**Kick-off: low platform transport robot**

A public hospital group is tendering for battery-driven floor robots with a flat load deck. Porters now push crates of linen and supplies for most of a shift. The robot is to run between stations alone or follow a porter. We plan for 100 a year.

**Load.** 100 kg, with its centre up to 150 mm ahead of or behind the deck's middle. The deck takes a 600 x 400 mm crate either way round. The customer's racks need at least four M8 threads in the deck.

**Size.** At most 900 mm long, 820 mm wide and 230 mm high. It turns on the spot within a 1.1 m circle. It weighs at most 80 kg.

**Travel.** 1.5 m/s with full load, and a stop within 1.2 m of detecting a person. Ramps are up to 1 in 20. It must keep its grip over joints, sills and hollows of up to 5 mm.

**Duty.** 17 hours on one charge at an average draw of 65 W, then at most 4 hours of charging. The docks are already specified: two sprung contacts 64 mm apart, 35 mm above the floor, reaching 50 mm out, at up to 30 V DC and 16 A. Charging by a plugged lead must also be possible.

**People.** ISO 3691-4 and ISO 13850 apply. The robot detects people in each direction of travel, or keeps to 0.3 m/s where it can't. People must see and hear what it is doing. An emergency stop must be in reach from behind and from either side, and survive a 250 N blow.

**Surroundings and service.** Indoors, dry floors, 5 to 35 °C, with lint in the air. Hospital technicians change the battery from above, without raising the robot.

---

**What the load and the floor ask**

At the mass limit the laden robot weighs 180 kg. A start at 1 m/s² takes 180 N, and rolling resistance, assumed at 2%, about 35 N. A 1 in 20 ramp takes 88 N plus the same 35 N. Stopping from 1.5 m/s at 1.5 m/s² takes 0.75 m, which leaves 0.3 s of the 1.2 m for detection and reaction.

**Turning within 1.1 m**

Two driven wheels steer by their difference in speed. With their axle at the rear, 268 mm behind the middle, the far front corner, even cut off, would sweep a circle of about 1.4 m. I put the axle at mid-length and cut the corners by 100 x 140 mm. The farthest corner is then 474 mm from the turning centre, a circle of 0.95 m. Four swivel castors carry the frame, 250 mm ahead of the axle and 268 mm behind it.

**Keeping grip on an uneven floor**

Drive wheels fixed to the frame would be simpler. Even with all of the expected 170 kg on them, the castors' springs give only 1668 / (4 x 90) = 4.6 mm, so over a 5 mm hollow a fixed wheel hangs clear. Each drive wheel therefore has its own leading arm, pivoted 150 mm behind the axle, and a coil spring 80 mm from the pivot.

The spring is pressed from 88.5 to 67 mm at 14.9 N/mm, so it pushes with 320 N. That gives 320 x 80 / 150 = 171 N at the wheel. The module's own weight brings it to about 220 N, and the laden frame's sinking to about 235 N. A millimetre of floor changes this by only 14.9 x (80/150)² = 4 N. The wheel can drop 10 mm and rise 12 mm, between a rubber foot and a bump stop.

The pivot lies at axle height, so in forward travel half of each wheel's braking force is added to its load. With the expected 170 kg, a stop needs 255 / (470 + 127) = 0.43 friction. A start needs 170 / (470 - 85) = 0.44 before rolling resistance.

**Motor, gearbox and wheel in one line**

A 250 W servo motor gives 0.8 N m at 3000 rpm. Through 12:1 at 92% this is 8.8 N m at the wheel; the 180 kg start needs 215 N x 0.075 m / 2 = 8.1 N m. The 150 mm wheel turns at 250 rpm, or 1.96 m/s. A 16:1 gearbox would give more torque but only 1.47 m/s.

The wheel is screwed to the gearbox's flange, whose bearings are rated at 2300 N, so it needs no second spindle. The spring brakes, of 0.8 N m, hold 0.8 x 12 / 0.075 = 128 N each, well above the ramp's pull.

The arm is milled from 6061 aluminium, with the gearbox seat and pivot eye finished in one set-up. Everything that crosses it goes right through, so one piece serves both sides. Its 20 mm pin is pressed into a 40 mm square post between base plate and top plate. Two dowels set each post straight.

**Seeing out under the deck**

Two scanners at opposite corners would see all round, but their slot would have to run on round the tail, where the control panel and the emergency stops' brackets stand at the same height. I use one safety scanner on the centre line, 161 mm above the floor, in a slot round the front. The slot leaves it a 240 degree field. Nothing looks back, so reversing is held to 0.3 m/s. A depth camera behind the front window sees the floor from about 180 mm ahead of the nose.

The slot leaves the front of the deck without pillars. Two 25 x 21 mm aluminium ribs reach forward over it. With the crate lengthwise and centred 150 mm ahead, about 490 N lies beyond the frames, some 108 mm out. At the M12 hole, where 13 mm of width is left, each rib sees about 28 MPa.

**Deck, frame and castors**

The deck is 6 mm 6061 plate, 748 x 674 mm, routed and anodised. Between the rails it spans 345 mm. With 1000 N in the middle, a strip as wide as the span sees 42 MPa and sags 2 mm; 3 mm plate would sag 16 mm. Six hollow M12 bolts hold it, and each offers a free M8 thread.

The load goes through ribs, rails and top plate into two bent 4 mm side frames, then into two 3 mm steel channels over the castors. With the load 150 mm ahead and the robot braking, a front castor carries about 500 N on a level floor. A 5 mm hollow under its neighbour adds 5 x 90 / 4 = 112 N, which makes about 610 N against its rating of 75 kg, or 736 N. With the castor swung outward, that is 82 mm from the frame's screws and gives about 64 MPa in the channel.

At 100 robots a year, laser cutting and bending suit the sheet parts, because a change needs no new tool.

**Seventeen hours, and the dock**

65 W for 17 h is 1105 Wh, and the rear light's 1 W makes it 1122 Wh. A 25.6 V, 45 Ah lithium iron phosphate battery holds 1152 Wh; 40 Ah would end after 15.5 h. It stands behind the axle in a tray, under a hatch, and two sprung retainers hold it down.

Two nickel-plated copper contacts, 36 mm wide and 64 mm apart, stand 30 mm behind the nose. They reach from 22 mm above the floor to above the notch's 46 mm opening. The base plate is cut away in front of them. Diodes keep contacts and rear socket dead from inside.

**A skin in two processes**

The four large covers are thermoformed in ABS, with 3 degrees of draft. The corners and the front rim are printed in PETG, filled and painted, since they need lugs, and the front corners light seats, that a formed sheet can't give. Perforated side panels with foam mats let heat out and keep lint back. There is no fan.

**Stops that a hand can find**

One emergency stop sits on the rear panel. Two more stand 12 mm proud of the rear corners, still inside the overall length and width. Their brackets are 3 mm steel, 70 mm wide, with the button 41 mm below the foot. At the foot's two screw holes 57 mm of width is left, and a 250 N blow gives 250 x 41 / 86 = 119 MPa. In 2 mm sheet it would be about 270 MPa, over the steel's yield. Seven green lights, one of them in the rear cover, and a speaker tell people what the robot is doing.

**Leads**

Power runs in a duct on the left side frame, together with the return of the stop loop; data and control leads run on the right. Motor leads leave along the axle and have slack for the arm's swing. No lead crosses the scanner's field. The battery's three plugs differ, so none fits another's socket.

**Building and opening it**

Posts, tray and electrics go on the base plate, then beams, side frames, slot floor and top plate. The drive modules are built on the bench and slide onto their pins from the side; their springs drop in from above. Castors, skin, battery and deck follow.

To change the battery, a technician takes out six deck bolts with one 5 mm key, then four retainer screws and three plugs. For work from below, four lifting eyes screw into the ribs and rails.

**Check against the brief**

- 100 kg, 150 mm off the middle: met by calculation at rest, where all castors stay loaded, each under its 736 N. Whether the rear ones stay down in a stop hangs on the load's height, which must be asked of the buyer and worked out, also for the ramp, before release. With the load beyond about 260 mm to the rear, the front castors can lift. Spring brakes of 1.3 N m could lift the rear ones in a stop with the load 150 mm ahead, so I chose 0.8 N m: 2 x 0.8 x 12 / 0.075 = 256 N slows 170 kg at 1.5 m/s², like a normal stop, and holds the ramp's 88 N. Gear friction and rolling resistance add to this, so such a stop is to be tested with the full load 150 mm ahead, where the rear castors must stay down, and with part loads, which it slows harder. It gets longer downhill: (256 - 83) / 170 = 1.0 m/s² takes 1.1 m, and 0.3 s of reaction 0.45 m more. That misses 1.2 m, so the safety controller must limit the speed down ramps to 1.2 m/s, which takes about 1.1 m in all.
- Crates and threads: met; 600 x 400 mm fits either way on 748 x 674, and there are six M8 threads for four.
- Size: met, 804 x 730 x 208 mm of 900 x 820 x 230. Turning circle: met, 0.95 of 1.1 m.
- Mass: about 70 kg, an estimate to be weighed.
- Speed: met by calculation, 1.96 m/s available for 1.5.
- Stopping in 1.2 m: to be tested. The spring brakes alone ask for 256 / (470 + 128) = 0.43 friction laden. At 1.3 N m they would ask for 0.6, laden or empty, and could lock the wheels.
- Ramp: 4.6 N m a wheel against 8.8 rated; restarting on it is to be tested and must be gentle.
- 5 mm unevenness: the arms have the travel. A laden robot takes a sill rolling, not from rest: its front castors would need about 360 N and the tyres pass about 220 N at 0.6 friction. Stopped against a sill, it is to back off by itself and take a run-up, which needs free floor behind it. To be tested.
- 17 h: by calculation 1152 / 66 = 17.5 h when new, with little left for ageing: a 3% loss ends the 17 h. Lasting to 80% of capacity takes 1122 / 0.8 / 25.6 = 55 Ah; that larger battery, or earlier changes, must be agreed with the buyer. Draw and capacity are to be measured, also at 5 °C.
- Charging: about 3.5 h, an estimate to be tested. Dock contacts: met, bare at the dock's 35 mm height and 30 mm in, within its 50 mm reach. Plugged lead: met, a 20 A socket for 16 A.
- Detection: forward by scanner, backward by the 0.3 m/s limit. In a turn on the spot the rear corners sweep unseen, so the safety controller holds it to 0.3 / 0.474 = 0.6 rad/s. Conformity with both standards is to be tested.
- Stops: in reach from behind and both sides; there is none at the nose. At 122 and 136 mm they lie below the 0.6 to 1.7 m of ISO 13850; a higher stop, perhaps on the racks, must be settled before release. The brackets bear the 250 N blow by calculation. The panel is 3 mm sheet: in 2 mm it would see about 187 of 235 MPa, with little margin, and so it sees 187 x (2/3)² = 83 MPa, for about 0.5 kg more. It and the buttons are to be tested.
- Running alone or following a porter: scanner, camera and computer are fitted; both ways of running are to be tested.
- Lights and sound: provided. Without the light in the rear cover, none would face the rear. How well they are noticed is to be tested.
- 35 °C and lint: to be tested; I estimate a rise of 10 K, so 45 °C inside, to be checked against the battery's limits.
- Battery from above: met, 150 x 324 mm through a 158 x 330 mm hatch.
- 100 a year: no process here needs a larger series.

The speed limits for turns on the spot and down ramps are settings in the safety controller. They hold up the release until they are set, because people's safety hangs on them. The run-up is programming and can follow until delivery.

design.py (build123d, millimetres) builds the pieces and their assembly, and ends with product, the parts list, where each made piece names the folder of its shop programs. Its other words: bodies: what moves as one, the first standing still; joins: how the copies of a body hold; joints: a tree, each at 0 in the pose drawn; stops: copies that meet at the end of a range; couples: gears, screws, belts and cables; rolls: how it runs on the floor; springs: their two ends; cables: drawn only; order: each copy with the way it comes from, and how far; show: about six seconds of the product at work; along: threaded on before the wire is fixed; carries: the load of its use; yearly: how many are made in a year; spec: the ratings, loads, sizes and flows of such a product; drives: what moves each axis; tools: tool points with their payload. Part 1 of 5:

FILE: design.py
"""Low platform transport robot for 100 kg. The front looks to -x, the drive axle lies at x = 0."""
import math
from functools import cache

from build123d import *


# Plan and heights of the skin. An inset is measured inward from the outermost faces.
LENGTH, WIDTH, HEIGHT = 804, 730, 208
CUT_X, CUT_Y = 100, 140  # what the four corners cut off
SEAM_X, SEAM_Y, SEAM_GAP = 277, 207, 1.5
SKIRT_Z, CHIN_Z, CHIN_IN = 22, 37, 10
SHOULDER_Z, SILL_Z, SILL_IN = 123, 147, 23
RIM_Z, BAND_Z, RIM_TOP, BEVEL_IN = 181, 199, 205, 20
TAIL_IN, TAIL_CHIN_IN = 11, 18  # the body behind the diagonal stands back
WALL, COVER_DEPTH, DRAFT = 3, 27, 3  # draft of the formed walls
FRONT_DRAW, SIDE_DRAW = 0.3, 1  # the sheet thins over a recess's edges, as if they had this radius
TOOL_DEPTH = 32  # how deep a cover is formed before it is trimmed
DECK_IN, DECK_T, DECK_EDGE = 28, 6, 0.8
DECK_HOLE = 10
EDGE_BREAK, HOLE_BREAK = 0.4, 0.25  # on the cut edges that a hand meets, and on open holes' mouths; the vents' and the threads' are cut but not drawn
RIB_HOLE, RAIL_Y, RAIL_HOLES = (-170, 150), 185, (0, 266)
# Each of the six holes is the mouth of a hollow bolt: it holds the deck on a rib or rail, and offers the payload a free M8 thread.
BOLT_D, BOLT_PITCH, BOLT_L, BOLT_RUNOUT, BOLT_HEAD, BOLT_KEY = 12, 1.25, 21, 2, (17, 3), 5  # the head lies flush
DECK_BORE, DECK_SEAT, BOLT_PILOT = BOLT_D + 1, BOLT_HEAD[0] + 0.5, BOLT_KEY - 0.2
PAYLOAD_D, PAYLOAD_DEEP, PAYLOAD_CORE = 8, 14, (6.8, 17)

# Front cover
GABLE_HALF, GABLE_Z, GABLE_RISE = 34, 144, 5  # the ridge rises inward by this angle
NOTCH_Z, NOTCH_HALF, NOTCH_FLARE = 46, 71, 38
EYE_INNER, EYE_OUTER, EYE_TOP, EYE_LOW, EYE_HIGH, EYE_TILT = 44, 173, 109, 84, 98, 22
LIGHT_H, LIGHT_PLAY, LIGHT_PROUD, LIGHT_DEEP = 6, 0.25, 2, 10
BOND = 0.1  # the glue under a light guide
LIGHT_SLOT_R = 1.6  # a 3 mm cutter routs the slots
FRONT_LIGHT = (47, 170, 104.5)  # from, to, height of its middle
BADGE_Z, BADGE_HALF, BADGE_TIP, BADGE_SIDE = 96, 26, 26, 13  # the hexagon's middle, half width, and its tips and side corners from the middle
WINDOW_PLAY = 0.25  # round the camera's window, filled by its glue
WINDOW_DROP = (WINDOW_PLAY - BOND) * math.hypot(BADGE_HALF, BADGE_TIP - BADGE_SIDE) / BADGE_HALF  # it stands on the opening's two lower edges, which centre it

# Front corners, measured along the corner's face from its front edge
BROW_TIP, BROW_KNEE, BROW_END, BROW_R, BROW_TILT = (12, 73), (28, 108), 161, 16, 16
BROW_HEEL = (157, 102)
BROW_SUNK, BROW_BOSS = 1, 14
CORNER_LUGS = (22, 150)

# Side covers
SLOT_END_X, SLOT_END_SLANT = -45, 40
DIAGONAL_FOOT, DIAGONAL_HEAD = (-47, 38), (SEAM_X, 167)
POCKET_X, POCKET_END, POCKET_KNEE, POCKET_TOE = -28, 151, 165, -3
POCKET_STEP_Z, POCKET_SHALLOW, POCKET_DEEP = 126, 5, 8
GROOVE_X, GROOVE_Z, GROOVE_W, GROOVE_DEEP = -254, 106, 4, 3
SIDE_LIGHT = (-25, 147, 173)
VENT_T, VENT_HOLE, VENT_PITCH, VENT_ROW, VENT_MARGIN = 2, 3.5, 6.5, 5.2, 6
LEDGE_L, LEDGE_W, LEDGE_AT, LEDGE_GAP = 280, 8, 195, 0.5  # along the diagonal, from its foot

# Rear cover
RECESS_HALF, RECESS_Z = 145, (92, 152)
REAR_LIGHT = (-70, 70, 162)  # between the recess and the rim
GRIP_AT, GRIP_W, GRIP_Z = 45, 50, 187  # a notch in each rear corner's rim lets the fingers under the deck
# An emergency stop on each rear corner stands out past the rim, where it is seen and struck from the side, from behind and from above.
STOP_AT, STOP_IN, STOP_WELL = (86, 136), 27, 60  # along the corner's face and high; its bracket's inset; the yellow ground
STOP_W, STOP_FOOT, STOP_SCREWS = 70, 31, (44, 20)  # the bracket; its screws apart, and behind its face

# Cover brackets
BRACKET_W, BRACKET_L, BRACKET_H, BRACKET_SCREW = 24, 46, 44, 37
RIM_BRACKET_H, LUG_T = 15, 10
INSERT_D, INSERT_L = 6.4, 9.5  # the hole that an M5 heat-set insert with a 7.1 knurl takes, and its length
FRONT_BRACKETS, SIDE_BRACKETS, REAR_BRACKETS = (-190, -112, 112, 190), (-195, -105), (-180, 180)
END_RIM_BRACKETS, SIDE_RIM_BRACKETS = (-150, 150), (-240, -90, 215)

CLEAR = {3: 3.4, 4: 4.5, 5: 5.5, 6: 6.6, 8: 9}  # clearance holes, ISO 273 medium
BASE_Z, BASE_T = 25, 6
FLOOR_Z = BASE_Z + BASE_T
REAR_LUG, LIGHT_BACK = 135, 16
TAPE_L, TAPE_W, TAPE_T, CORNER_TAPE_AT = 110, 4, 1.5, 98

# Units as sold
SWIVEL_CASTOR_PLATE_D = 75  # wheel diameter
SWIVEL_CASTOR_PLATE_W = 25  # tread width
SWIVEL_CASTOR_PLATE_H = 100  # total height, floor to plate top
SWIVEL_CASTOR_PLATE_PL = 77  # plate length
SWIVEL_CASTOR_PLATE_PW = 67  # plate width
SWIVEL_CASTOR_PLATE_PT = 2.5  # plate thickness
SWIVEL_CASTOR_PLATE_HX = 61.5  # bolt holes apart, along the plate's length
SWIVEL_CASTOR_PLATE_HY = 51.5  # bolt holes apart, along its width
SWIVEL_CASTOR_PLATE_HOLE = 8.2  # bolt hole
SWIVEL_CASTOR_PLATE_OFF = 30  # axle behind the swivel axis
SWIVEL_CASTOR_PLATE_HUB = 26.6  # hub length, between the link's legs
SWIVEL_CASTOR_PLATE_AXLE = 8  # axle bolt
SWIVEL_CASTOR_PLATE_T = 2.5  # fork sheet thickness
SWIVEL_CASTOR_PLATE_RACE = 50  # diameter of the swivel bearing
SWIVEL_CASTOR_PLATE_RH = 9  # height of the swivel bearing
SWIVEL_CASTOR_PLATE_PIVOT = 14  # the link's pivot ahead of the swivel axis, level with the axle
SWIVEL_CASTOR_PLATE_LIFT = 10.5  # degrees that the link turns: 8 mm at the wheel
SWIVEL_CASTOR_PLATE_LEVER = 24.5  # the spring's axis above the link's pivot
SWIVEL_CASTOR_PLATE_SPRING = (10.5, 22, 25.5)  # polyurethane spring: bore, outside, fitted length

RUBBER_FOOT_D = 30  # diameter at the product
RUBBER_FOOT_D2 = 25  # diameter at its face
RUBBER_FOOT_H = 15  # height
RUBBER_FOOT_HOLE = 5.3  # hole for the screw
RUBBER_FOOT_SINK = 11  # recess for the screw's head
RUBBER_FOOT_SEAT = 4.2  # from the product to the face under the screw's head
RUBBER_FOOT_WASHER = 12.6  # washer's outside diameter

BUMP_STOP_D = 40  # diameter
BUMP_STOP_H = 40  # height
BUMP_STOP_THREAD = 8  # thread, major diameter
BUMP_STOP_NUT = 10  # depth of the tapped hole
BUMP_STOP_PLATE = 2  # thickness of the plate

HEXAGON_STANDOFF_MALE_M = 3  # both threads, major diameter
HEXAGON_STANDOFF_MALE_PITCH = 0.5  # thread pitch
HEXAGON_STANDOFF_MALE_L = 10  # length of the hexagon, the height that it gives
HEXAGON_STANDOFF_MALE_STUD = 6  # stud length
HEXAGON_STANDOFF_MALE_AF = 5.5  # width across flats
HEXAGON_STANDOFF_MALE_DEPTH = 6  # female thread depth

SPEAKER_FRAME_W = 52  # frame's width, both ways
SPEAKER_FRAME_DEEP = 12  # depth behind the flange
SPEAKER_FRAME_CUT = 48  # cut-out
SPEAKER_FRAME_PITCH = 42  # between the screw holes, both ways
SPEAKER_FRAME_HOLE = 3.4  # screw hole
SPEAKER_FRAME_TRAY = 6  # basket depth
SPEAKER_FRAME_MAG = 24  # magnet diameter
SPEAKER_FRAME_MAG_T = 3  # magnet thickness
SPEAKER_FRAME_MAG_ID = 14  # magnet's hole
SPEAKER_FRAME_PLATE = 1.5  # thickness of each steel plate at the magnet

PANEL_PUSH_BUTTON_BARREL = 22  # barrel thread, major diameter
PANEL_PUSH_BUTTON_HEAD = 25  # head diameter
PANEL_PUSH_BUTTON_HEAD_H = 2.2  # head height
PANEL_PUSH_BUTTON_BUTTON = 17  # button diameter
PANEL_PUSH_BUTTON_RAISE = 0.3  # how far the button stands above the head
PANEL_PUSH_BUTTON_TRAVEL = 3  # button travel
PANEL_PUSH_BUTTON_THREAD_L = 16  # threaded length behind the panel's front
PANEL_PUSH_BUTTON_DEPTH = 30  # depth behind the panel's front, without the tabs
PANEL_PUSH_BUTTON_TABS = [[-5.5, 0], [0, 0], [5.5, 0], [0, -5.5], [0, 5.5]]  # tabs' places, x and y
PANEL_PUSH_BUTTON_TAB_L = 7  # tab length
PANEL_PUSH_BUTTON_NUT = 25  # nut across flats
PANEL_PUSH_BUTTON_PANEL = 2  # panel thickness for which the nut is drawn
PANEL_PUSH_BUTTON_RING = [19.4]  # diameter of the light ring, on lit sizes

EMERGENCY_STOP_D = 16  # threaded body in the hole
EMERGENCY_STOP_COLLAR = 20  # collar diameter
EMERGENCY_STOP_COLLAR_H = 5  # collar height
EMERGENCY_STOP_HEAD = 30  # mushroom head diameter
EMERGENCY_STOP_HEAD_H = 14  # head height
EMERGENCY_STOP_RISE = 27  # head's top above the panel, without a key
EMERGENCY_STOP_TRAVEL = 4  # travel to the latch
EMERGENCY_STOP_KEY_D = 0  # lock barrel in the head, 0 for twist release
EMERGENCY_STOP_PANEL = 2  # panel thickness that it is drawn for
EMERGENCY_STOP_MAX_PANEL = 3.5  # thickest panel
EMERGENCY_STOP_NUT = 20  # fixing ring diameter
EMERGENCY_STOP_NUT_H = 4  # fixing ring height
EMERGENCY_STOP_DEEP = 28  # depth behind the panel's front, without solder tabs
EMERGENCY_STOP_BLOCK_W = 8.8  # width of one contact block
EMERGENCY_STOP_BLOCK_L = 17.8  # length of the contact blocks
EMERGENCY_STOP_BLOCKS = 2  # contact blocks side by side
EMERGENCY_STOP_SCREW = 0  # head of a terminal screw, turned from behind (0: solder tabs)
EMERGENCY_STOP_TERM_W = 2.8  # solder tab's width (0: screw terminals)
EMERGENCY_STOP_TERM_T = 0.5  # solder tab's thickness
EMERGENCY_STOP_TERM_L = 6  # solder tab's length

CORNER_STOP_D = 22  # threaded body in the hole
CORNER_STOP_HOLE = 22.3  # panel hole, IEC 60947-5-1
CORNER_STOP_COLLAR = 29.5  # collar diameter
CORNER_STOP_COLLAR_H = 11  # collar height
CORNER_STOP_HEAD = 40  # mushroom head diameter
CORNER_STOP_HEAD_H = 19  # head height
CORNER_STOP_RISE = 39  # head's top above the panel
CORNER_STOP_TRAVEL = 5  # travel to the latch
CORNER_STOP_PANEL = 2  # panel thickness that it is drawn for
CORNER_STOP_MAX_PANEL = 5  # thickest panel
CORNER_STOP_NUT = 29  # fixing ring diameter
CORNER_STOP_NUT_H = 6  # fixing ring height
CORNER_STOP_DEEP = 47  # depth behind the panel's front
CORNER_STOP_BLOCK_W = 10  # width of one contact block
CORNER_STOP_BLOCK_L = 38  # length of the contact blocks
CORNER_STOP_BLOCKS = 2  # contact blocks side by side
CORNER_STOP_SCREW = 5.5  # head of a terminal screw, turned from behind

RING_LUG_HOLE = 5.3  # hole in the palm
RING_LUG_B = 8.5  # palm width
RING_LUG_T = 1.7  # palm thickness
RING_LUG_L = 20  # length overall
RING_LUG_TUBE = 4.8  # tube diameter
RING_LUG_INNER = 3.1  # tube bore
RING_LUG_BARREL = 7  # tube length for the crimp


# Frame
PLATE_IN = 29  # base plate and top plate end this far inside the skin
FRAME_T, SHEET, THIN = 4, 3, 2  # side frames and top plate; beams, shelves, the control panel and the slot's floor; brackets
TOP_Z = RIM_Z - FRAME_T
FRAME_Y, FRAME_R, FRAME_FLANGE, FRAME_TAB, FRAME_BOLT_Y = 164, 5, 202, 131, 188
FRAME_END, FRAME_NOSE, FRAME_NOSE_Z = 298, -168, 141
FOOT_SPAN, FOOT_BOLTS, HEAD_START, TAB_END = (46, 176), (70, 155), -45, -66
ARCH_HALF, ARCH_Z = 40, 126
GROMMETS, GROMMET_Z, GROMMET_HOLE = (-40, -10, 20), 146, 20
FRONT_X, REAR_X = BEAMS = -250, 268
BEAM_W, BEAM_H, BEAM_HALF, BEAM_Z, BEAM_GAP = 104, 22, 280, 103, 2
SEATS, BEAM_SEAT, BEAM_BOLT = (FRONT_X, 258), 72, 22  # where a side frame stands on each beam
POST_Y, POST_D, POST_THREAD = 105, 20, 14
POST_L = BEAM_Z - SHEET - FLOOR_Z
MOUNT_X, MOUNT_INNER, MOUNT_OUTER, MOUNT_SHELF, SPACER_H = 28, 65, 140, 152, 5  # threads on a cross beam for what stands on it
GUARD_FOOT, GUARD_SCREWS, GUARD_GAP = 20, 60, 2
STANDOFF_H, SLOT_BACK, SLOT_NOSE, SLOT_R, SLOT_RELIEF = 40, -65, -173, 4, 6
SLOT_Z = BEAM_Z + STANDOFF_H
RIB_W, RIB_H = 25, HEIGHT - DECK_T - RIM_Z
RIB_Y, RIB_SPAN, RIB_BOLT_Y, RIB_BOLTS, RIB_TIES = RIB_HOLE[1], (-348, -66), 146, (-148, -80), (-330, -250)
RAIL_SPAN, RAIL_BOLTS, BOLT_SUNK = (-45, 295), (-28, 90, 150, 240), 9
RIB_EYE, RAIL_EYE = -114, 195  # M8 threads for four DIN 580 lifting eyes, which go in once the deck is off
HATCHES = [(-168, 8, 130), (40, 198, 165), (222, 335, 158)]  # in the top plate: from x, to x, half width
CLINCH = {4: (5.4, 7.9, 2), 5: (6.4, 8.7, 2), 6: (8.7, 11, 4), 8: (10.5, 12.7, 5.5)}  # hole, body, height
VENT_POST, VENT_FOOT, VENT_SCREWS, VENT_SCREW_Y = (7.1, 8), (80, 225), (92, 205), 326
VENT_Z = FLOOR_Z + VENT_POST[1] - VENT_T
DUCT_X, DUCT, DUCT_WALL, DUCT_SLOTS = 145, (200, 40, 25), 1.5, (8, 20, 9)  # the slots' width, pitch and count
CLIP_BASE, CLIP_BORE, CLIP_LIFT = 16, 6, 6
LIGHT_LANES, SIDE_LANE_X, TAPE_LEAD_X, DOCK_LANES, CAMERA_LANE = (112, 126), -56, 110, (-89, -82), 94
LIGHT_CONNECTOR, LIGHT_PLUG_L = (20, 10, 10), 12
FRONT_CONNECTOR, CORNER_CONNECTOR, SIDE_CONNECTOR = (-300, LIGHT_LANES[0]), (-345, 170), (20, 316)  # under the slot's floor, and on the top plate
REAR_CONNECTOR, REAR_LANE_Y = (344, -110), -207  # on the top plate; the lead to it runs outside the left deck rail

# Castors
CASTOR_Y, CASTOR_WELL, WELL_MOUTH = 240, 142, 60  # the rear wells open to the base plate's edge
CASTOR_H, CASTOR_HOLES = SWIVEL_CASTOR_PLATE_H, (SWIVEL_CASTOR_PLATE_HX, SWIVEL_CASTOR_PLATE_HY)

# Running gear. The frame stands on four sprung castors (8 mm at 90 N/mm), and each drive wheel on a leading arm of its own, which a coil spring presses down.
# A drive wheel so keeps its load wherever the payload stands: 220 N empty, 235 N laden, 4 N more or less for each millimetre of floor, and half its braking force on top.
# Along the axle, 0 is the swing arm's inner face.
WHEEL_D, WHEEL_W, WHEEL_OUT = 150, 40, 334
AXLE_Z = WHEEL_D / 2
TYRE_T, WHEEL_WEB, WHEEL_PCD = 12, 10, 40
PIVOT_X, DROOP, BUMP = 150, 3.9, 4.6  # degrees: the wheel drops 10 mm and rises 12
ARM_Y, ARM_W, ARM_BOSS, ARM_FRONT, ARM_EYE, ARM_BLEND = 256, 32, 94, -78, 22, 12
ARM_MID, ARM_BACK, ARM_PAD = ARM_Y + ARM_W / 2, PIVOT_X + ARM_EYE, BUMP_STOP_D / 2 + 2
ARM_KEEL, ARM_REACH = AXLE_Z - FLOOR_Z - RUBBER_FOOT_H, TOP_Z - BUMP_STOP_H - AXLE_Z  # from the axle to the buffer's face and to the bump stop's
BUFFER_X, BUMP_AT = -62, (0, 268)
SPRING_X, SPRING_WIRE, SPRING_D, SPRING_COILS, SPRING_FREE = 70, 3.5, 26, 9, 88.5  # 14.9 N/mm, 320 N as fitted
ARM_TOP, SPRING_POCKET, SPRING_HOLE = 52, (SPRING_D + 1, 5), SPRING_D + 2
BRIDGE_T, BRIDGE_SPAN, BRIDGE_Y, BRIDGE_KNEE, CAP_SCREWS, CAP_SIZE = 8, (-20, 172), (214, 248, 296), (40, 110), 50, (70, 34)
SPRING_Z = AXLE_Z + ARM_TOP - SPRING_POCKET[1]
SPRING_L = RIM_Z + BRIDGE_T - SPRING_Z
PIN_D, PIN_PLAY, PIN_TIGHT, PIN_HEAD, BUSH_OD, BUSH_L, BUSH_FLANGE = 20, 0.04, 0.04, (26, 4), 23, 16.5, (30, 1.5)
SHIM, END_PLAY, CIRCLIP = (28, 1), 0.2, (19, 1.2, 24)  # DIN 988: outside, thickness; DIN 471: groove, thickness, outside
PIVOT_SQ, PIVOT_H, PIVOT_BOLTS, PIVOT_THREAD = 40, TOP_Z - FLOOR_Z, 24, 16  # the post between base plate and top plate
PIVOT_Y = ARM_Y - BUSH_FLANGE[1] - PIVOT_SQ / 2
DOWEL_D, DOWEL_L, DOWEL_OUT, DOWELS_APART = 5, 12, 4, 28  # ISO 2338
NOSE_D, NOSE_L, OUTPUT_D, OUTPUT_Z, OUTPUT_SPIGOT, OUTPUT_THREAD = 64, 46, 50, 48, (25, 6), 10  # 64 mm flange gearbox
GEAR_L, GEAR_FLANGE_D, GEAR_PCD, FLANGE_T = 46, 88, 79, 8
PILOT_D, PILOT_H, FLANGE_PCD, SHAFT_D = 50, 3, 70, 14  # 60 mm servo frame
CLAMP_D, CLAMP_ARM, CLAMP_HEAD = 35, 11, 5
MOTOR_SQ, MOTOR_L, BRAKE_L, ENCODER_L = 60, 85, 33, 22
RATIO, MOTOR_NM, MOTOR_PEAK, MOTOR_RPM, GEAR_EFFICIENCY = 12, 0.8, 2.0, 3000, 0.92
GLAND_D, MOTOR_LEAD, LEAD_H, ELBOW_L = 13, 62, 37, 14

# Equipment. A case is its length, width and height, and its screws stand in ears.
EAR_T, SOCKET_H = 2, 6
DRIVE_AT, DRIVE_CASE, DRIVE_EARS = (-85, 103), (70, 100, 34), (79, 40)
DRIVE_PORTS = dict(plus=(-22, -34), minus=(-22, -18), control=(-22, 22), motor=(22, 0), encoder=(4, 0), bus=(18, 33), link=(18, -33))
CONTACTOR_AT, CONTACTOR_CASE, CONTACTOR_EARS = (-85, 21), (58, 36, 50), (68, 0)
CONTACTOR_PORTS = dict(front1=(-18, -7), front2=(-18, 7), back1=(18, -7), back2=(18, 7), coil=(0, 10), mirror=(0, -10))
PRECHARGE_AT, PRECHARGE_CASE, PRECHARGE_EARS = (-156, 2), (28, 28, 16), (0, 38)
PRECHARGE_PORTS = dict(line=(6, 6), load=(6, -6))
RETURN_AT, RETURN_CASE, RETURN_EARS = (-162, -36), (44, 22, 20), (54, 0)
RETURN_PORTS = dict(battery=(16, 0), left=(5, 0), right=(-6, 0), aux=(-17, 0))
CHARGE_AT, CHARGE_CASE, CHARGE_EARS = (0, 0), (44, 70, 22), (0, 80)
CHARGE_PORTS = dict(plus=(-14, -26), minus=(-14, -14), socket=(14, -22), battery=(-10, 10))
SAFETY_AT, SAFETY_CASE, SAFETY_EARS = (-162, 92), (60, 110, 60), (0, 40)  # its screws stand in wells, under the front hatch
SAFETY_PORTS = dict(brake=(20, 48), reset=(4, 48), pilot=(-12, 48), stop=(20, 34), stop_back=(4, 34), right=(20, 14), left=(20, -8), coil1=(20, -46), coil2=(20, -32), mirror1=(4, -46), mirror2=(4, -32),
                    lights=(-20, -46), supply=(-20, -33), scanner=(-20, -20), computer=(4, -6))
CONVERTER_AT, CONVERTER_CASE, CONVERTER_EARS = (REAR_X, -118), (70, 58, 24), (80, 0)
CONVERTER_PORTS = dict(supply=(-10, -16), router=(-22, 16), computer=(22, 16))
COMPUTER_AT, COMPUTER_CASE, COMPUTER_EARS = (250, 68), (90, 130, 48), (36, 140)
COMPUTER_PORTS = dict(lights=(54, 35), safety=(37, 35), battery=(20, 35), scanner=(3, 35), camera=(-14, 35), bus=(-31, 35), router=(-54, 35), pause=(-37, 20), supply=(-54, 20))  # on its back: y, height
ROUTER_AT, ROUTER_CASE, ROUTER_EARS = (REAR_X, -48), (70, 76, 24), (80, 0)
ROUTER_PORTS = dict(computer=(22, 4), supply=(-22, -24), left=(0, -24), right=(-22, 22))
SHELF = (202, 314, 160)
MOUNT_Z = BEAM_Z + SPACER_H + SHEET
SCANNER_X, SCANNER_SQ, SCANNER_BODY, SCANNER_HEAD, SCANNER_H, SCANNER_HOLES = -275, 102, 30, 86, 80, 84  # it scans 50 over its foot
SCANNER_WELL = (SCANNER_X - SCANNER_SQ / 2 - 2, SCANNER_X + SCANNER_SQ / 2 + SOCKET_H + 2, SCANNER_SQ / 2 + 2)  # it lifts out through the plates above it
SCANNER_PLATE, SCANNER_PORTS = (-328, -212, 76), (-15, 15)
# The camera hangs under the scanner plate's tongue, well below the slot, and looks out level through the badge. It sees the floor from 180 ahead of the nose.
CAMERA_X, CAMERA_CASE, CAMERA_HOLES, CAMERA_THREAD = -388, (18, 60, 13), 44, 6
USB_SHELL, USB_GRIP = (8.25, 2.4, 6.65), (12, 6.4, 22)  # USB-C
BATTERY_X, BATTERY_CASE, MAT_T, PAD_T = 119, (150, 324, 142), 3, 4
BATTERY_Z = FLOOR_Z + THIN + MAT_T
HANDLE_Y, HANDLE_POCKET, HANDLE_BAR = 60, (110, 64, 34), (16, 10)
TRAY_WALL, TRAY_PLAY, TRAY_FLARE, TRAY_SCREWS = 30, 1, 12, (120, 290)  # the walls open by this angle, wider than the hatch above them
RETAINER_Y, RETAINER_W, RETAINER_SCREWS = 130, 50, (24, 212)
PLUG_L, PLUG_Z, PLUGS = 26, 150, dict(main=(-70, 36, 20), charge=(10, 24, 14), signal=(60, 14, 18))  # y, width, height: none fits another's socket
DOCK_X, DOCK_BLOCK, DOCK_PITCH, DOCK_SCREWS, CONTACT_W = -370, (34, 160, 24), 64, 140, 36
DOCK_HALF, DOCK_APRON, DOCK_EAR, DOCK_PLAY = 56, 16, 6, 2  # the block's apron hangs in a cut-out of the base plate, down to the skirt
CONTACT_DROP = FLOOR_Z + DOCK_BLOCK[2] - SKIRT_Z
PANEL_X, PANEL_HALF, PANEL_TOP, PANEL_FOOT, PANEL_SCREW, CONTROL_Z = 374, 156, RIM_Z - 1, 322, (331, 149), 122
CONTROLS = dict(breaker=-120, socket=-82, pause=-48, stop=0, brake=48, reset=80, power=112)
SOCKET_D, SOCKET_DEEP = 20, 32
BREAKER_CASE, BREAKER_NECK, BREAKER_STEM, BREAKER_KNOB = (36, 62, 50), 8, 8, (28, 14)  # across, high, deep; the knob's diameter and height
BREAKER_PORTS = dict(line=(24, -42), load=(24, -28), aux=(24, -14))  # on its left side: above the panel's middle line, behind its face
SPEAKER_AT, SPEAKER_FLANGE, GRILLE = (-262, -95), 0.8, (10, 15)  # it sounds down into the slot; the grille's holes and their circle's radius
ANTENNA, ANTENNA_AT = (20, 60, 3), (22, 130)
STRAP_AT, STRAP_W = (308, 0), 20
BOARD_T, BOARD_LIFT, BOARD_EDGE = 1.6, HEXAGON_STANDOFF_MALE_L, 4.5
POWER_AT, POWER_BOARD, POWER_SOCKET, FUSE_X = (-162, -91), (64, 78), 12, 4  # its fuses and screws stand under the front hatch
POWER_HOLES = [(x, s * (POWER_BOARD[1] / 2 - BOARD_EDGE)) for x in (0, POWER_BOARD[0] / 2 - BOARD_EDGE) for s in (-1, 1)]
POWER_PORTS = dict(supply=(-16, 27), safety=(24, 13), lights=(24, -6), converter=(24, -25))
LIGHT_AT, LIGHT_BOARD, LIGHT_SOCKET, TOP_POST = (-192, 0), (38, 160), 5, (4.2, 8)  # it lies on the top plate, on clinch standoffs, and its sockets face the front hatch
LIGHT_HOLES = [(e * (LIGHT_BOARD[0] / 2 - BOARD_EDGE), s * (LIGHT_BOARD[1] / 2 - BOARD_EDGE)) for e in (-1, 1) for s in (-1, 0, 1)]
LIGHT_PORTS = dict(supply=-20, bus=13, signal=26, speaker=-62, tape6=-30, **{f"tape{k}": (-1, 1)[k % 2] * (40 + 11 * (k // 2)) for k in range(6)})  # along its edges
SPEAKER_PLUG_PITCH = 2  # JST PH; the board's other sockets are JST XH, so no lead of theirs fits the speaker's


# ---------------------------------------------------------------- The skin

CORNER_TURN = math.degrees(math.atan2(CUT_X, CUT_Y))
SLOPE = math.tan(math.radians(DRAFT))
DIAGONAL_SLOPE = (DIAGONAL_HEAD[1] - DIAGONAL_FOOT[1]) / (DIAGONAL_HEAD[0] - DIAGONAL_FOOT[0])
# A formed cover lies with x along it, y up and its outer face on z = 0.
FRONT = Plane((-LENGTH / 2, 0, 0), (0, -1, 0), (-1, 0, 0))
REAR = Plane((LENGTH / 2, 0, 0), (0, 1, 0), (1, 0, 0))
LEFT = Plane((0, -WIDTH / 2, 0), (1, 0, 0), (0, -1, 0))
RIGHT = Plane((0, WIDTH / 2, 0), (-1, 0, 0), (0, 1, 0))
CORNER = Plane((-LENGTH / 2, CUT_Y - WIDTH / 2, 0), (CUT_X, -CUT_Y, 0), (-CUT_Y, -CUT_X, 0))
SECTION = Plane((0, 0, 0), (0, 0, -1), (1, 0, 0))  # takes (inset, height)
ACROSS_BED = Location((0, 0, 0), (0, 0, 45))
UP = (Align.CENTER, Align.CENTER, Align.MIN)
DOWN = (Align.CENTER, Align.CENTER, Align.MAX)


def plan(inset):
    """The eight corners of the plan at an inset, from the left end of the front round by the left side."""
    x, y = LENGTH / 2 - inset, WIDTH / 2 - inset
    end = WIDTH / 2 - CUT_Y - inset * math.tan(math.radians(CORNER_TURN / 2))
    side = LENGTH / 2 - CUT_X - inset * math.tan(math.radians(45 - CORNER_TURN / 2))
    return [(-x, -end), (-side, -y), (side, -y), (x, -end), (x, end), (side, y), (-side, y), (-x, end)]


def diagonal_z(x):
    return DIAGONAL_FOOT[1] + (x - DIAGONAL_FOOT[0]) * DIAGONAL_SLOPE


def drafted(section):
    """Runs a section's two ends on to the tool's depth, opening by the draft."""
    (low_in, low), (high_in, high) = section[0], section[-1]
    far = TOOL_DEPTH + 3 * WALL
    return [(far, low - (far - low_in) * SLOPE), *section, (far, high + (far - high_in) * SLOPE)]


CHIN = [(CHIN_IN, SKIRT_Z), (0, CHIN_Z)]
SHOULDER = [(0, SHOULDER_Z), (SILL_IN, SILL_Z)]
BEVEL = [(0, BAND_Z), (BEVEL_IN, RIM_TOP - 0.4)]
TAIL = [(TAIL_CHIN_IN, FLOOR_Z), (TAIL_IN, CHIN_Z), (TAIL_IN, RIM_Z - TAIL_IN), (0, RIM_Z)]


def bar(section, half, wall=0):
    """A section drawn out along a cover, or the room that a wall leaves in it."""
    with BuildPart() as body:
        with BuildSketch(SECTION) as outline:
            Polygon(*section, align=None)
            if wall:
                offset(amount=-wall)
        extrude(outline.sketch, amount=half, both=True)
    return body.part


def hollow(outline, deep, start=0):
    """A drafted hollow in a cover's face."""
    with BuildPart() as body:
        with BuildSketch(Plane.XY.offset(-start)) as mouth:
            Polygon(*outline, align=None)
        extrude(mouth.sketch, amount=-deep)
        draft(body.faces().filter_by(Plane.XY, reverse=True), Plane((0, 0, -start), z_dir=(0, 0, -1)), DRAFT)
    return body.part


def facet(low, high, tilt):
    """The plane through a recess's lower edge that leans inward as it rises."""
    along = (Vector(*high) - Vector(*low)).normalized()
    up = Vector(0, 0, 1).cross(along)
    return Plane(low, along, Vector(0, 0, math.cos(math.radians(tilt))) + up * math.sin(math.radians(tilt)))


def front_body(wall=0, half=SEAM_Y + 25):
    with BuildPart() as body:
        with BuildSketch(Plane.XY.offset(-wall)) as gable:
            Polygon((-2 * GABLE_HALF, 2 * SHOULDER_Z - GABLE_Z), (2 * GABLE_HALF, 2 * SHOULDER_Z - GABLE_Z), (0, GABLE_Z), align=None)
            if wall:
                offset(amount=-wall)
        extrude(gable.sketch, amount=TOOL_DEPTH + WALL, dir=(0, math.tan(math.radians(GABLE_RISE)), -1))
        add(bar(drafted(CHIN + SHOULDER), half, wall))
    return body.part


def front_hollows():
    foot = NOTCH_HALF + NOTCH_Z * math.tan(math.radians(NOTCH_FLARE))
    with BuildPart() as eye:
        add(hollow([(EYE_INNER, EYE_LOW - 2), (EYE_OUTER, EYE_HIGH - 2), (EYE_OUTER, EYE_TOP), (EYE_INNER, EYE_TOP)], 15))
        split(bisect_by=facet((EYE_INNER, EYE_LOW), (EYE_OUTER, EYE_HIGH), EYE_TILT))
    notch = hollow([(-foot, 0), (foot, 0), (NOTCH_HALF, NOTCH_Z), (-NOTCH_HALF, NOTCH_Z)], TOOL_DEPTH + 4 * WALL)
    return [eye.part, eye.part.mirror(Plane.YZ), notch]


def side_body(wall=0, half=SEAM_X + 25):
    lean = Vector(-DIAGONAL_SLOPE, 1, 0).normalized() - Vector(0, 0, SLOPE)
    with BuildPart() as body:
        add(bar(drafted(CHIN + BEVEL), half, wall))
        split(bisect_by=Plane(DIAGONAL_FOOT, z_dir=lean).offset(wall))
    return body.part


def side_hollows():
    far, slant = TOOL_DEPTH + 4 * WALL, math.radians(SLOT_END_SLANT)
    with BuildPart() as slot:  # the scanner looks out here
        add(bar([*SHOULDER, (far, SILL_Z + (far - SILL_IN) * SLOPE), (far, RIM_Z - far * SLOPE), (0, RIM_Z)], LENGTH / 2))
        split(bisect_by=Plane((SLOT_END_X, 0, 0), z_dir=(-math.cos(slant), 0, math.sin(slant))))
    outline = [(POCKET_X, GROOVE_Z), (POCKET_TOE, GROOVE_Z), (POCKET_END, POCKET_KNEE), (POCKET_END, RIM_Z), (POCKET_X, RIM_Z)]
    with BuildPart() as panel:
        add(hollow(outline, POCKET_DEEP))
        split(bisect_by=Plane((0, POCKET_STEP_Z, -POCKET_SHALLOW), z_dir=(0, 1, SLOPE)))
    groove = [(GROOVE_X, GROOVE_Z), (POCKET_X + 10, GROOVE_Z), (POCKET_X + 10, GROOVE_Z + GROOVE_W), (GROOVE_X, GROOVE_Z + GROOVE_W)]
    return [panel.part, hollow(outline, POCKET_SHALLOW), hollow(groove, GROOVE_DEEP), slot.part]


def rear_body(wall=0, half=SEAM_Y + 25):
    return bar(drafted(TAIL + BEVEL), half, wall)


def rear_hollows():
    low, high = RECESS_Z
    return [hollow([(-RECESS_HALF, low), (RECESS_HALF, low), (RECESS_HALF, high), (-RECESS_HALF, high)], TOOL_DEPTH, TAIL_IN)]


def formed(body, hollows, seam, draw=SIDE_DRAW):
    """The skin that a hot sheet takes in a hollow tool, trimmed at its seams and at its back."""
    room = body(WALL).cut(*[offset(offset(h, -draw, kind=Kind.INTERSECTION), WALL + draw) for h in hollows])
    with BuildPart() as skin:
        add(body())
        for h in hollows:
            add(h, mode=Mode.SUBTRACT)
        add(room, mode=Mode.SUBTRACT)
        Box(2 * seam - SEAM_GAP, 3 * HEIGHT, 2 * COVER_DEPTH, mode=Mode.INTERSECT)
    return skin.part


def light_slots(light, sides=(1,)):
    start, end, z = light
    with BuildSketch() as slots:
        with Locations(*[(s * (start + end) / 2, z) for s in sides]):
            RectangleRounded(end - start, LIGHT_H + 2 * LIGHT_PLAY, LIGHT_SLOT_R)
    return slots.sketch


def badge(play=0):
    """The hexagon under the gable."""
    with BuildSketch() as outline:
        with Locations((0, BADGE_Z)):
            Polygon(*[(s * x, s * y) for s in (1, -1) for x, y in ((BADGE_HALF, -BADGE_SIDE), (BADGE_HALF, BADGE_SIDE), (0, BADGE_TIP))], align=None)
        fillet(outline.vertices(), LIGHT_SLOT_R)
        if play:
            offset(amount=-play)
    return outline.sketch


def other_hand(part, plane=Plane.XZ):
    with BuildPart() as twin:
        add(part)
        mirror(about=plane, mode=Mode.REPLACE)
    return twin.part


def make_front_cover():
    skin, slots, window = formed(front_body, front_hollows(), SEAM_Y, FRONT_DRAW), light_slots(FRONT_LIGHT, (-1, 1)), badge()
    with BuildPart() as cover:
        add(skin)
        extrude(slots, amount=-COVER_DEPTH, mode=Mode.SUBTRACT)
        extrude(window, amount=-2 * WALL, mode=Mode.SUBTRACT)
    return cover.part


def make_camera_window():
    """The badge: dark acrylic that passes the camera's infrared, glued flush into the cover."""
    outline = badge(WINDOW_PLAY)
    with BuildPart() as window:
        extrude(outline, amount=WALL)
    return window.part


@cache
def make_left_cover():
    skin, slots = formed(side_body, side_hollows(), SEAM_X), light_slots(SIDE_LIGHT)
    with BuildPart() as cover:
        add(skin)
        extrude(slots, amount=-COVER_DEPTH, mode=Mode.SUBTRACT)
    return cover.part


def make_right_cover():
    return other_hand(make_left_cover(), Plane.YZ)


def make_rear_cover():
    skin, slots = formed(rear_body, rear_hollows(), SEAM_Y), light_slots(REAR_LIGHT)
    with BuildPart() as cover:
        add(skin)
        extrude(slots, amount=-COVER_DEPTH, mode=Mode.SUBTRACT)
    return cover.part


def corner(section):
    """A section led round the front left corner, from seam to seam."""
    a, b = plan(0)[:2]
    start = Plane((a[0], -SEAM_Y - SEAM_GAP / 2, 0), (1, 0, 0), (0, -1, 0))
    with BuildPart() as piece:
        with BuildLine() as path:
            Polyline((a[0], start.origin.Y), a, b, (-SEAM_X - SEAM_GAP / 2, b[1]))
        with BuildSketch(start) as outline:
            Polygon(*section, align=None)
        sweep(outline.sketch, path.wire(), transition=Transition.RIGHT)
    return piece.part


def corner_screw(along, inset=WALL + BRACKET_SCREW):
    """Where a corner piece's lug is screwed, in plan."""
    spot = CORNER.from_local_coords((along, 0, -inset))
    return spot.X, spot.Y


def corner_lugs(section, places=CORNER_LUGS):
    with BuildPart() as lugs:
        for along in places:
            add((CORNER.location * Pos(along, 0, 0)) * bar(section, BRACKET_W / 3))
    return lugs.part


def brow(deep):
    """The corner light's recess, without its sloping floor."""
    with BuildPart() as recess:
        with BuildSketch() as outline:
            Polygon(BROW_TIP, BROW_HEEL, (BROW_END, BROW_KNEE[1]), BROW_KNEE, align=None)
            fillet(outline.vertices().sort_by_distance(BROW_KNEE)[0], BROW_R)
        extrude(amount=-deep)
    return recess.part


def brow_light(play=0):
    """The outline of the corner light: a bar with its front end turned down."""
    rise = (Vector(*BROW_KNEE) - Vector(*BROW_TIP)).normalized()
    foot = Vector(*BROW_TIP) + Vector(LIGHT_H / rise.Y, 0) - rise * 5
    knee = foot + rise * ((BROW_HEEL[1] - foot.Y) / rise.Y)
    with BuildSketch() as under:
        Polygon((foot.X, foot.Y), (BROW_END + 9, foot.Y), (BROW_END + 9, knee.Y), (knee.X, knee.Y), align=None)
        fillet(under.vertices().sort_by_distance(knee)[0], BROW_R - LIGHT_H)
    face = brow(1).faces().sort_by(Axis.Z)[-1]
    with BuildSketch() as light:
        add(face)
        add(under.sketch, mode=Mode.SUBTRACT)
        if play:
            offset(amount=-play, kind=Kind.INTERSECTION)
    return light.sketch


@cache
def make_left_corner():
    back = WALL + BRACKET_L
    shell = corner([(COVER_DEPTH, SKIRT_Z), *CHIN, *SHOULDER, (COVER_DEPTH, SILL_Z), (COVER_DEPTH, SILL_Z - WALL), (SILL_IN + 1, SILL_Z - WALL - 1),
                    (WALL, SHOULDER_Z - 1.5), (WALL, CHIN_Z + 1), (CHIN_IN + 2, SKIRT_Z + WALL), (COVER_DEPTH, SKIRT_Z + WALL)])
    lugs = corner_lugs([(back, FLOOR_Z), (back, FLOOR_Z + LUG_T), (COVER_DEPTH, FLOOR_Z + LUG_T), (2, FLOOR_Z + 35), (2, CHIN_Z), (CHIN_IN + 1, SKIRT_Z + 2), (COVER_DEPTH - 6, SKIRT_Z + 2), (COVER_DEPTH, FLOOR_Z)])
    recess = brow(BROW_BOSS).split(facet(BROW_TIP, BROW_HEEL, BROW_TILT))
    seat = extrude(brow_light(), amount=BROW_SUNK + LIGHT_DEEP + BOND, dir=(0, 0, -1))
    with BuildPart() as cover:
        add([shell, lugs])
        with BuildSketch(CORNER.offset(-1)):  # boss behind the light
            Polygon((BROW_TIP[0] - 3, BROW_TIP[1] - 16), (BROW_END + 3, BROW_HEEL[1] - 16), (BROW_END + 3, BROW_KNEE[1] + WALL), (BROW_TIP[0] - 3, BROW_KNEE[1] + WALL), align=None)
        extrude(amount=1 - BROW_BOSS)
        add([CORNER.location * recess, CORNER.location * seat], mode=Mode.SUBTRACT)
        with BuildSketch(CORNER):  # window for the LED tape
            with Locations((CORNER_TAPE_AT, BROW_KNEE[1] - LIGHT_H / 2)):
                Rectangle(TAPE_L + 2, LIGHT_H)
        extrude(amount=-BROW_BOSS, mode=Mode.SUBTRACT)
        with Locations(*[(*corner_screw(u), FLOOR_Z) for u in CORNER_LUGS]):
            Hole(INSERT_D / 2, LUG_T)
    return cover.part


def make_right_corner():
    return other_hand(make_left_corner())


RIM_LUG = [(COVER_DEPTH - 2, RIM_Z), (WALL + BRACKET_L, RIM_Z), (WALL + BRACKET_L, RIM_Z + LUG_T), (COVER_DEPTH - 2, RIM_Z + LUG_T)]
RIM_CAP = [(0, BAND_Z), (BEVEL_IN, RIM_TOP - 0.4), (COVER_DEPTH, RIM_TOP), (COVER_DEPTH, RIM_Z)]


@cache
def make_left_rim_corner():
    band, lugs = corner([(0, RIM_Z), *RIM_CAP]), corner_lugs(RIM_LUG)
    with BuildPart() as rim:
        add([band, lugs])
        with Locations(*[(*corner_screw(u), RIM_Z) for u in CORNER_LUGS]):
            Hole(CLEAR[5] / 2, LUG_T)
    return rim.part


def make_front_rim():
    """It lies on its face across the printer's bed, from corner to corner."""
    band, lug = bar([(0, RIM_Z), *RIM_CAP], SEAM_Y - SEAM_GAP / 2), bar(RIM_LUG, BRACKET_W / 2)
    with BuildPart() as rim:
        with Locations(ACROSS_BED):
            add(band)
            with Locations(*[(u, 0) for u in END_RIM_BRACKETS]):
                add(lug)
                with Locations(Location((0, RIM_Z, -WALL - BRACKET_SCREW), (90, 0, 0))):
                    Hole(CLEAR[5] / 2, LUG_T)
    return rim.part


def make_right_rim_corner():
    return other_hand(make_left_rim_corner())


@cache
def make_left_rear_corner():
    inner, back = TAIL_IN + WALL, WALL + BRACKET_L
    shell = corner([(COVER_DEPTH, FLOOR_Z), *TAIL, *RIM_CAP, (inner, RIM_Z - COVER_DEPTH + inner), (inner, CHIN_Z + 2), (TAIL_CHIN_IN + 1, FLOOR_Z + WALL), (COVER_DEPTH, FLOOR_Z + WALL)])
    cheek = corner([(0, DIAGONAL_HEAD[1] - 5), (0, RIM_Z), (inner - 1, RIM_Z), (inner - 1, DIAGONAL_HEAD[1] - 5)])
    cheek = cheek.split(Plane((-SEAM_X, 0, DIAGONAL_HEAD[1]), z_dir=(DIAGONAL_SLOPE, 0, 1)))  # the side cover's diagonal runs out in it
    feet = corner_lugs([(back, FLOOR_Z), (back, FLOOR_Z + LUG_T), (COVER_DEPTH, FLOOR_Z + LUG_T), (inner - 1, FLOOR_Z + 25), (inner - 1, CHIN_Z), (TAIL_CHIN_IN + 1, FLOOR_Z)])
    lug = corner_lugs(RIM_LUG, [REAR_LUG])
    with BuildPart() as cover:
        add([shell, cheek, feet, lug])
        with Locations(CORNER.location * Pos(*STOP_AT, -TAIL_IN)):  # the well round the emergency stop
            Cylinder(STOP_WELL / 2 + WALL, STOP_IN - TAIL_IN - 1, align=DOWN)
            Hole(STOP_WELL / 2, STOP_IN - TAIL_IN)
        with Locations(CORNER.location * Pos(GRIP_AT, GRIP_Z)):
            Box(GRIP_W, HEIGHT - GRIP_Z, 2 * COVER_DEPTH + 2, align=(Align.CENTER, Align.MIN, Align.CENTER), mode=Mode.SUBTRACT)
        with Locations(*[(*corner_screw(u), FLOOR_Z) for u in CORNER_LUGS]):
            Hole(INSERT_D / 2, LUG_T)
        with Locations((*corner_screw(REAR_LUG), RIM_Z)):
            Hole(CLEAR[5] / 2, LUG_T)
        mirror(about=Plane.YZ, mode=Mode.REPLACE)
    return cover.part


def make_right_rear_corner():
    return other_hand(make_left_rear_corner())


def make_cover_bracket():
    """Glued to a cover's inner face at z = 0, it stands on the base plate at y = 0."""
    body = bar([(0, 8), (8, 0), (BRACKET_L, 0), (BRACKET_L, LUG_T), (COVER_DEPTH, LUG_T), (5, BRACKET_H), (0, BRACKET_H)], BRACKET_W / 2)
    with BuildPart() as bracket:
        add(body)
        with Locations(Location((0, 0, -BRACKET_SCREW), (90, 0, 0))):
            Hole(INSERT_D / 2, LUG_T)
    return bracket.part


def make_tail_bracket():
    """The same for the rear cover, whose chin is higher."""
    reach = BRACKET_L - TAIL_IN
    body = bar([(0, 10), (8, 4), (COVER_DEPTH - TAIL_IN - 1, 4), (COVER_DEPTH - TAIL_IN - 1, 0), (reach, 0), (reach, LUG_T), (COVER_DEPTH - TAIL_IN, LUG_T), (5, BRACKET_H), (0, BRACKET_H)], BRACKET_W / 2)
    with BuildPart() as bracket:
        add(body)
        with Locations(Location((0, 0, TAIL_IN - BRACKET_SCREW), (90, 0, 0))):
            Hole(INSERT_D / 2, LUG_T)
    return bracket.part


def make_rim_bracket():
    """Glued inside the rim's band at z = 0, it lies on the top plate at y = 0."""
    body = bar([(0, 4), (COVER_DEPTH - 1, 4), (COVER_DEPTH - 1, 0), (BRACKET_L, 0), (BRACKET_L, LUG_T), (COVER_DEPTH, LUG_T), (COVER_DEPTH - 5, RIM_BRACKET_H), (0, RIM_BRACKET_H)], BRACKET_W / 2)
    with BuildPart() as bracket:
        add(body)
        with Locations(Location((0, 0, -BRACKET_SCREW), (90, 0, 0))):
            Hole(CLEAR[5] / 2, LUG_T)
    return bracket.part


def make_vent_ledge():
    """Glued under a side cover's diagonal, it backs the vent's upper edge."""
    with BuildPart() as ledge:
        Box(LEDGE_L, LEDGE_W, LEDGE_W, align=DOWN)
    return ledge.part


def eye_depth(x, z):
    """How far the sloping floor of a front recess lies behind the face."""
    floor = facet((EYE_INNER, EYE_LOW), (EYE_OUTER, EYE_HIGH), EYE_TILT)
    return (Vector(x, z, 0) - floor.origin).dot(floor.z_dir) / floor.z_dir.Z


def make_front_light():
    """A light guide, flat in plan: its face follows the recess, its back takes the LED tape."""
    start, end, z = FRONT_LIGHT
    start, end = start + LIGHT_SLOT_R, end - LIGHT_SLOT_R
    with BuildPart() as guide:
        with BuildSketch():
            Polygon((start, eye_depth(start, z) - LIGHT_PROUD), (end, eye_depth(end, z) - LIGHT_PROUD), (end, LIGHT_BACK), (start, LIGHT_BACK), align=None)
        extrude(amount=LIGHT_H / 2, both=True)
    return guide.part


def straight_light(light, face):
    """A light guide for a wall that lies so far behind the cover's outermost face."""
    start, end, _ = light
    with BuildPart() as guide:
        with BuildSketch():
            with Locations((0, face - LIGHT_PROUD)):
                Rectangle(end - start - 2 * LIGHT_SLOT_R, LIGHT_BACK - face + LIGHT_PROUD, align=(Align.CENTER, Align.MIN))
        extrude(amount=LIGHT_H / 2, both=True)
    return guide.part


def make_side_light():
    return straight_light(SIDE_LIGHT, POCKET_DEEP)


def make_rear_light():
    return straight_light(REAR_LIGHT, TAIL_IN)


def make_corner_light():
    outline = brow_light(LIGHT_PLAY)
    with BuildPart() as guide:
        extrude(outline, amount=LIGHT_DEEP / 2, both=True)
    return guide.part


def deck_holes():
    return [(x, s * y) for s in (-1, 1) for x, y in (RIB_HOLE, *[(x, RAIL_Y) for x in RAIL_HOLES])]

def make_deck():
    with BuildPart() as deck:
        with BuildSketch():
            Polygon(*plan(DECK_IN), align=None)
        extrude(amount=-DECK_T)
        chamfer(deck.edges().group_by(Axis.Z)[-1], DECK_EDGE)
        chamfer(deck.edges().group_by(Axis.Z)[0], EDGE_BREAK)
        with Locations(*deck_holes()):
            CounterBoreHole(DECK_BORE / 2, DECK_SEAT / 2, BOLT_HEAD[1])
        chamfer(deck.edges().filter_by(GeomType.CIRCLE).group_by(Axis.Z)[-1], HOLE_BREAK)
    return deck.part


def deck_bolt_outside():
    head, high = BOLT_HEAD
    return [(BOLT_D - 2, -BOLT_L), (BOLT_D, 1 - BOLT_L), (BOLT_D, 0), (head, 0), (head, high)]


def make_deck_bolt():
    """The key reaches its hexagon through the payload's thread."""
    top, (core, deep), pilot = BOLT_HEAD[1], PAYLOAD_CORE, BOLT_PILOT
    blank = turned(*deck_bolt_outside(), (DECK_HOLE, top), (PAYLOAD_D, top - (DECK_HOLE - PAYLOAD_D) / 2), (PAYLOAD_D, top - PAYLOAD_DEEP), (core, top - PAYLOAD_DEEP),
                   (core, top - deep), (pilot, top - deep - 0.3 * (core - pilot)), (pilot, -BOLT_L))
    with BuildPart() as bolt:
        add(blank)
        with BuildSketch():
            RegularPolygon(BOLT_KEY / 2, 6, major_radius=False)
        extrude(amount=-BOLT_L, mode=Mode.SUBTRACT)
    return bolt.part


# ---------------------------------------------------------------- The frame

SIDES = (-1, 1)  # left, right


def folded(path, thick, radius):
    """The section of a bent sheet, from the corners of its middle line."""
    points = [Vector(*p) for p in path]
    normals = [Vector(0, 0, 1).cross(b - a).normalized() for a, b in zip(points, points[1:])]
    shifts = [normals[0], *[(a + b) / (1 + a.dot(b)) for a, b in zip(normals, normals[1:])], normals[-1]]
    sides = {s: [p + n * (s * thick / 2) for p, n in zip(points, shifts)] for s in SIDES}
    with BuildSketch() as section:
        Polygon(*[(p.X, p.Y) for p in sides[-1] + sides[1][::-1]], align=None)
        for k in range(1, len(points) - 1):
            inside = 1 if normals[k - 1].cross(normals[k]).Z > 0 else -1
            for s, r in ((inside, radius), (-inside, radius + thick)):
                fillet(section.vertices().sort_by_distance(sides[s][k])[0], r)
    return section.sketch


def bent(path, thick, radius, plane, start, end):
    """That section on a plane, drawn out along its normal."""
    section = plane.offset(start) * folded(path, thick, radius)
    with BuildPart() as sheet:
        extrude(section, amount=end - start, dir=plane.z_dir)
    return sheet.part


def grid(at, apart):
    """Two or four places round a middle."""
    return sorted({(at[0] + i * apart[0] / 2, at[1] + j * apart[1] / 2) for i in SIDES for j in SIDES})


def both(at):
    return [(at[0], s * at[1]) for s in SIDES]


def shifted(at, places):
    return [(at[0] + x, at[1] + y) for x, y in places]


def cover_screws(front, side, rear, corners, rear_corners):
    """Where the brackets and lugs of the skin are screwed, in plan."""
    x, y = LENGTH / 2 - WALL - BRACKET_SCREW, WIDTH / 2 - WALL - BRACKET_SCREW
    return [*[(-x, -u) for u in front], *[(u, s * y) for s in SIDES for u in side], *[(x, u) for u in rear],
            *[(e * corner_screw(u)[0], -s * corner_screw(u)[1]) for e, lugs in ((1, corners), (-1, rear_corners)) for s in SIDES for u in lugs]]


SKIRT_SCREWS = cover_screws(FRONT_BRACKETS, SIDE_BRACKETS, REAR_BRACKETS, CORNER_LUGS, CORNER_LUGS)
RIM_SCREWS = cover_screws(END_RIM_BRACKETS, SIDE_RIM_BRACKETS, END_RIM_BRACKETS, CORNER_LUGS, [REAR_LUG])
CASTORS = [p for x in BEAMS for p in both((x, CASTOR_Y))]
POSTS = [p for x in BEAMS for p in both((x, POST_Y))]
FOOT_SCREWS = [p for x in FOOT_BOLTS for p in grid((0, 0), (2 * x, 2 * FRAME_BOLT_Y))]
SEAT_SCREWS = [p for x in SEATS for p in grid((x, 0), (2 * BEAM_BOLT, 2 * FRAME_BOLT_Y))]
HEAD_SCREWS = [*[p for x in RIB_BOLTS for p in both((x, RIB_BOLT_Y))], *[p for x in RAIL_BOLTS for p in both((x, RAIL_Y))]]
TIE_SCREWS = [p for x in RIB_TIES for p in both((x, RIB_BOLT_Y))]
PIVOT_POSTS = both((PIVOT_X, PIVOT_Y))
PIVOT_SCREWS = [p for at in PIVOT_POSTS for p in grid(at, (PIVOT_BOLTS, PIVOT_BOLTS))]
PIVOT_DOWELS = [p for at in PIVOT_POSTS for p in grid(at, (DOWELS_APART, 0))]
BUFFERS, BUMP_STOPS, SPRINGS = both((BUFFER_X, ARM_MID)), both(BUMP_AT), both((SPRING_X, ARM_MID))
CAP_FEET = [p for at in SPRINGS for p in grid(at, (CAP_SCREWS, 0))]
STOP_FEET = [(-x, -s * y) for s in SIDES for e in SIDES for x, y in [corner_screw(STOP_AT[0] + e * STOP_SCREWS[0] / 2, STOP_IN + STOP_SCREWS[1])]]
GUARD_HOLES = grid((0, FRAME_Y - GUARD_FOOT + 8), (GUARD_SCREWS, 0))
GUARD_FEET = [(at + x, s * y) for at in BEAMS for s in SIDES for x, y in GUARD_HOLES]
PANEL_FEET = both(PANEL_SCREW)
TRAY_FEET = grid((BATTERY_X, 0), TRAY_SCREWS)
CASES = [*[(at, DRIVE_EARS) for at in both(DRIVE_AT)], *[(at, CONTACTOR_EARS) for at in both(CONTACTOR_AT)],
         (PRECHARGE_AT, PRECHARGE_EARS), (RETURN_AT, RETURN_EARS), (CHARGE_AT, CHARGE_EARS), (SAFETY_AT, SAFETY_EARS)]
CASE_SCREWS = [p for at, ears in CASES for p in grid(at, ears)] + PANEL_FEET + GUARD_FEET
DOCK_AT = (DOCK_X + DOCK_BLOCK[0] / 2, 0)
DOCK_FEET, CONTACTS = grid(DOCK_AT, (0, DOCK_SCREWS)), grid(DOCK_AT, (0, DOCK_PITCH))
VENT_FEET = [p for x in VENT_SCREWS for p in both((x, VENT_SCREW_Y))]
POWER_FEET, LIGHT_FEET = shifted(POWER_AT, POWER_HOLES), shifted(LIGHT_AT, LIGHT_HOLES)
SPEAKER_FEET = grid(SPEAKER_AT, (SPEAKER_FRAME_PITCH, SPEAKER_FRAME_PITCH))
BASE_TAPS = {3: POWER_FEET, 4: CASE_SCREWS + TRAY_FEET + DOCK_FEET + [STRAP_AT], 5: BUFFERS}
BASE_HOLES = {CLEAR[4]: VENT_FEET, CLEAR[5]: SKIRT_SCREWS}
SCANNER_FEET = grid((FRONT_X, 0), (2 * MOUNT_X, 2 * MOUNT_INNER))
SCANNER_SCREWS = grid((SCANNER_X, 0), (SCANNER_HOLES, SCANNER_HOLES))
SLOT_FEET = grid((FRONT_X, 0), (2 * MOUNT_X, 2 * MOUNT_OUTER))
SHELF_FEET = grid((REAR_X, 0), (2 * MOUNT_X, 2 * MOUNT_SHELF))
SHELF_SCREWS = [*grid(COMPUTER_AT, COMPUTER_EARS), *grid(ROUTER_AT, ROUTER_EARS), *grid(CONVERTER_AT, CONVERTER_EARS)]
CAMERA_FEET = grid((CAMERA_X, 0), (0, CAMERA_HOLES))
RETAINER_FEET = [p for x in RETAINER_SCREWS for p in both((x, RETAINER_Y))]


def base_outline():
    well_y, clear = WHEEL_OUT - WHEEL_W - 4, ARM_Y - FLANGE_T - 8
    with BuildSketch() as outline:
        Polygon(*plan(PLATE_IN), align=None)
        for s in SIDES:  # the drive wheel and the arm's boss drop through here
            with Locations((0, s * WIDTH / 2)):
                RectangleRounded(WHEEL_D - 2, WIDTH - 2 * well_y, 5, mode=Mode.SUBTRACT)
                RectangleRounded(ARM_BOSS - 16, WIDTH - 2 * clear, 5, mode=Mode.SUBTRACT)
            with Locations(Location((REAR_X, s * CASTOR_Y), s * CORNER_TURN)):
                Rectangle(CASTOR_WELL, WELL_MOUTH, align=(Align.MIN, Align.CENTER), mode=Mode.SUBTRACT)
        with Locations(*CASTORS):
            Circle(CASTOR_WELL / 2, mode=Mode.SUBTRACT)
        with Locations((DOCK_X, 0)):  # no metal lies before or under the charging contacts
            RectangleRounded(2 * (DOCK_APRON + DOCK_PLAY), 2 * (DOCK_HALF + DOCK_PLAY), 3, mode=Mode.SUBTRACT)
    return outline.sketch
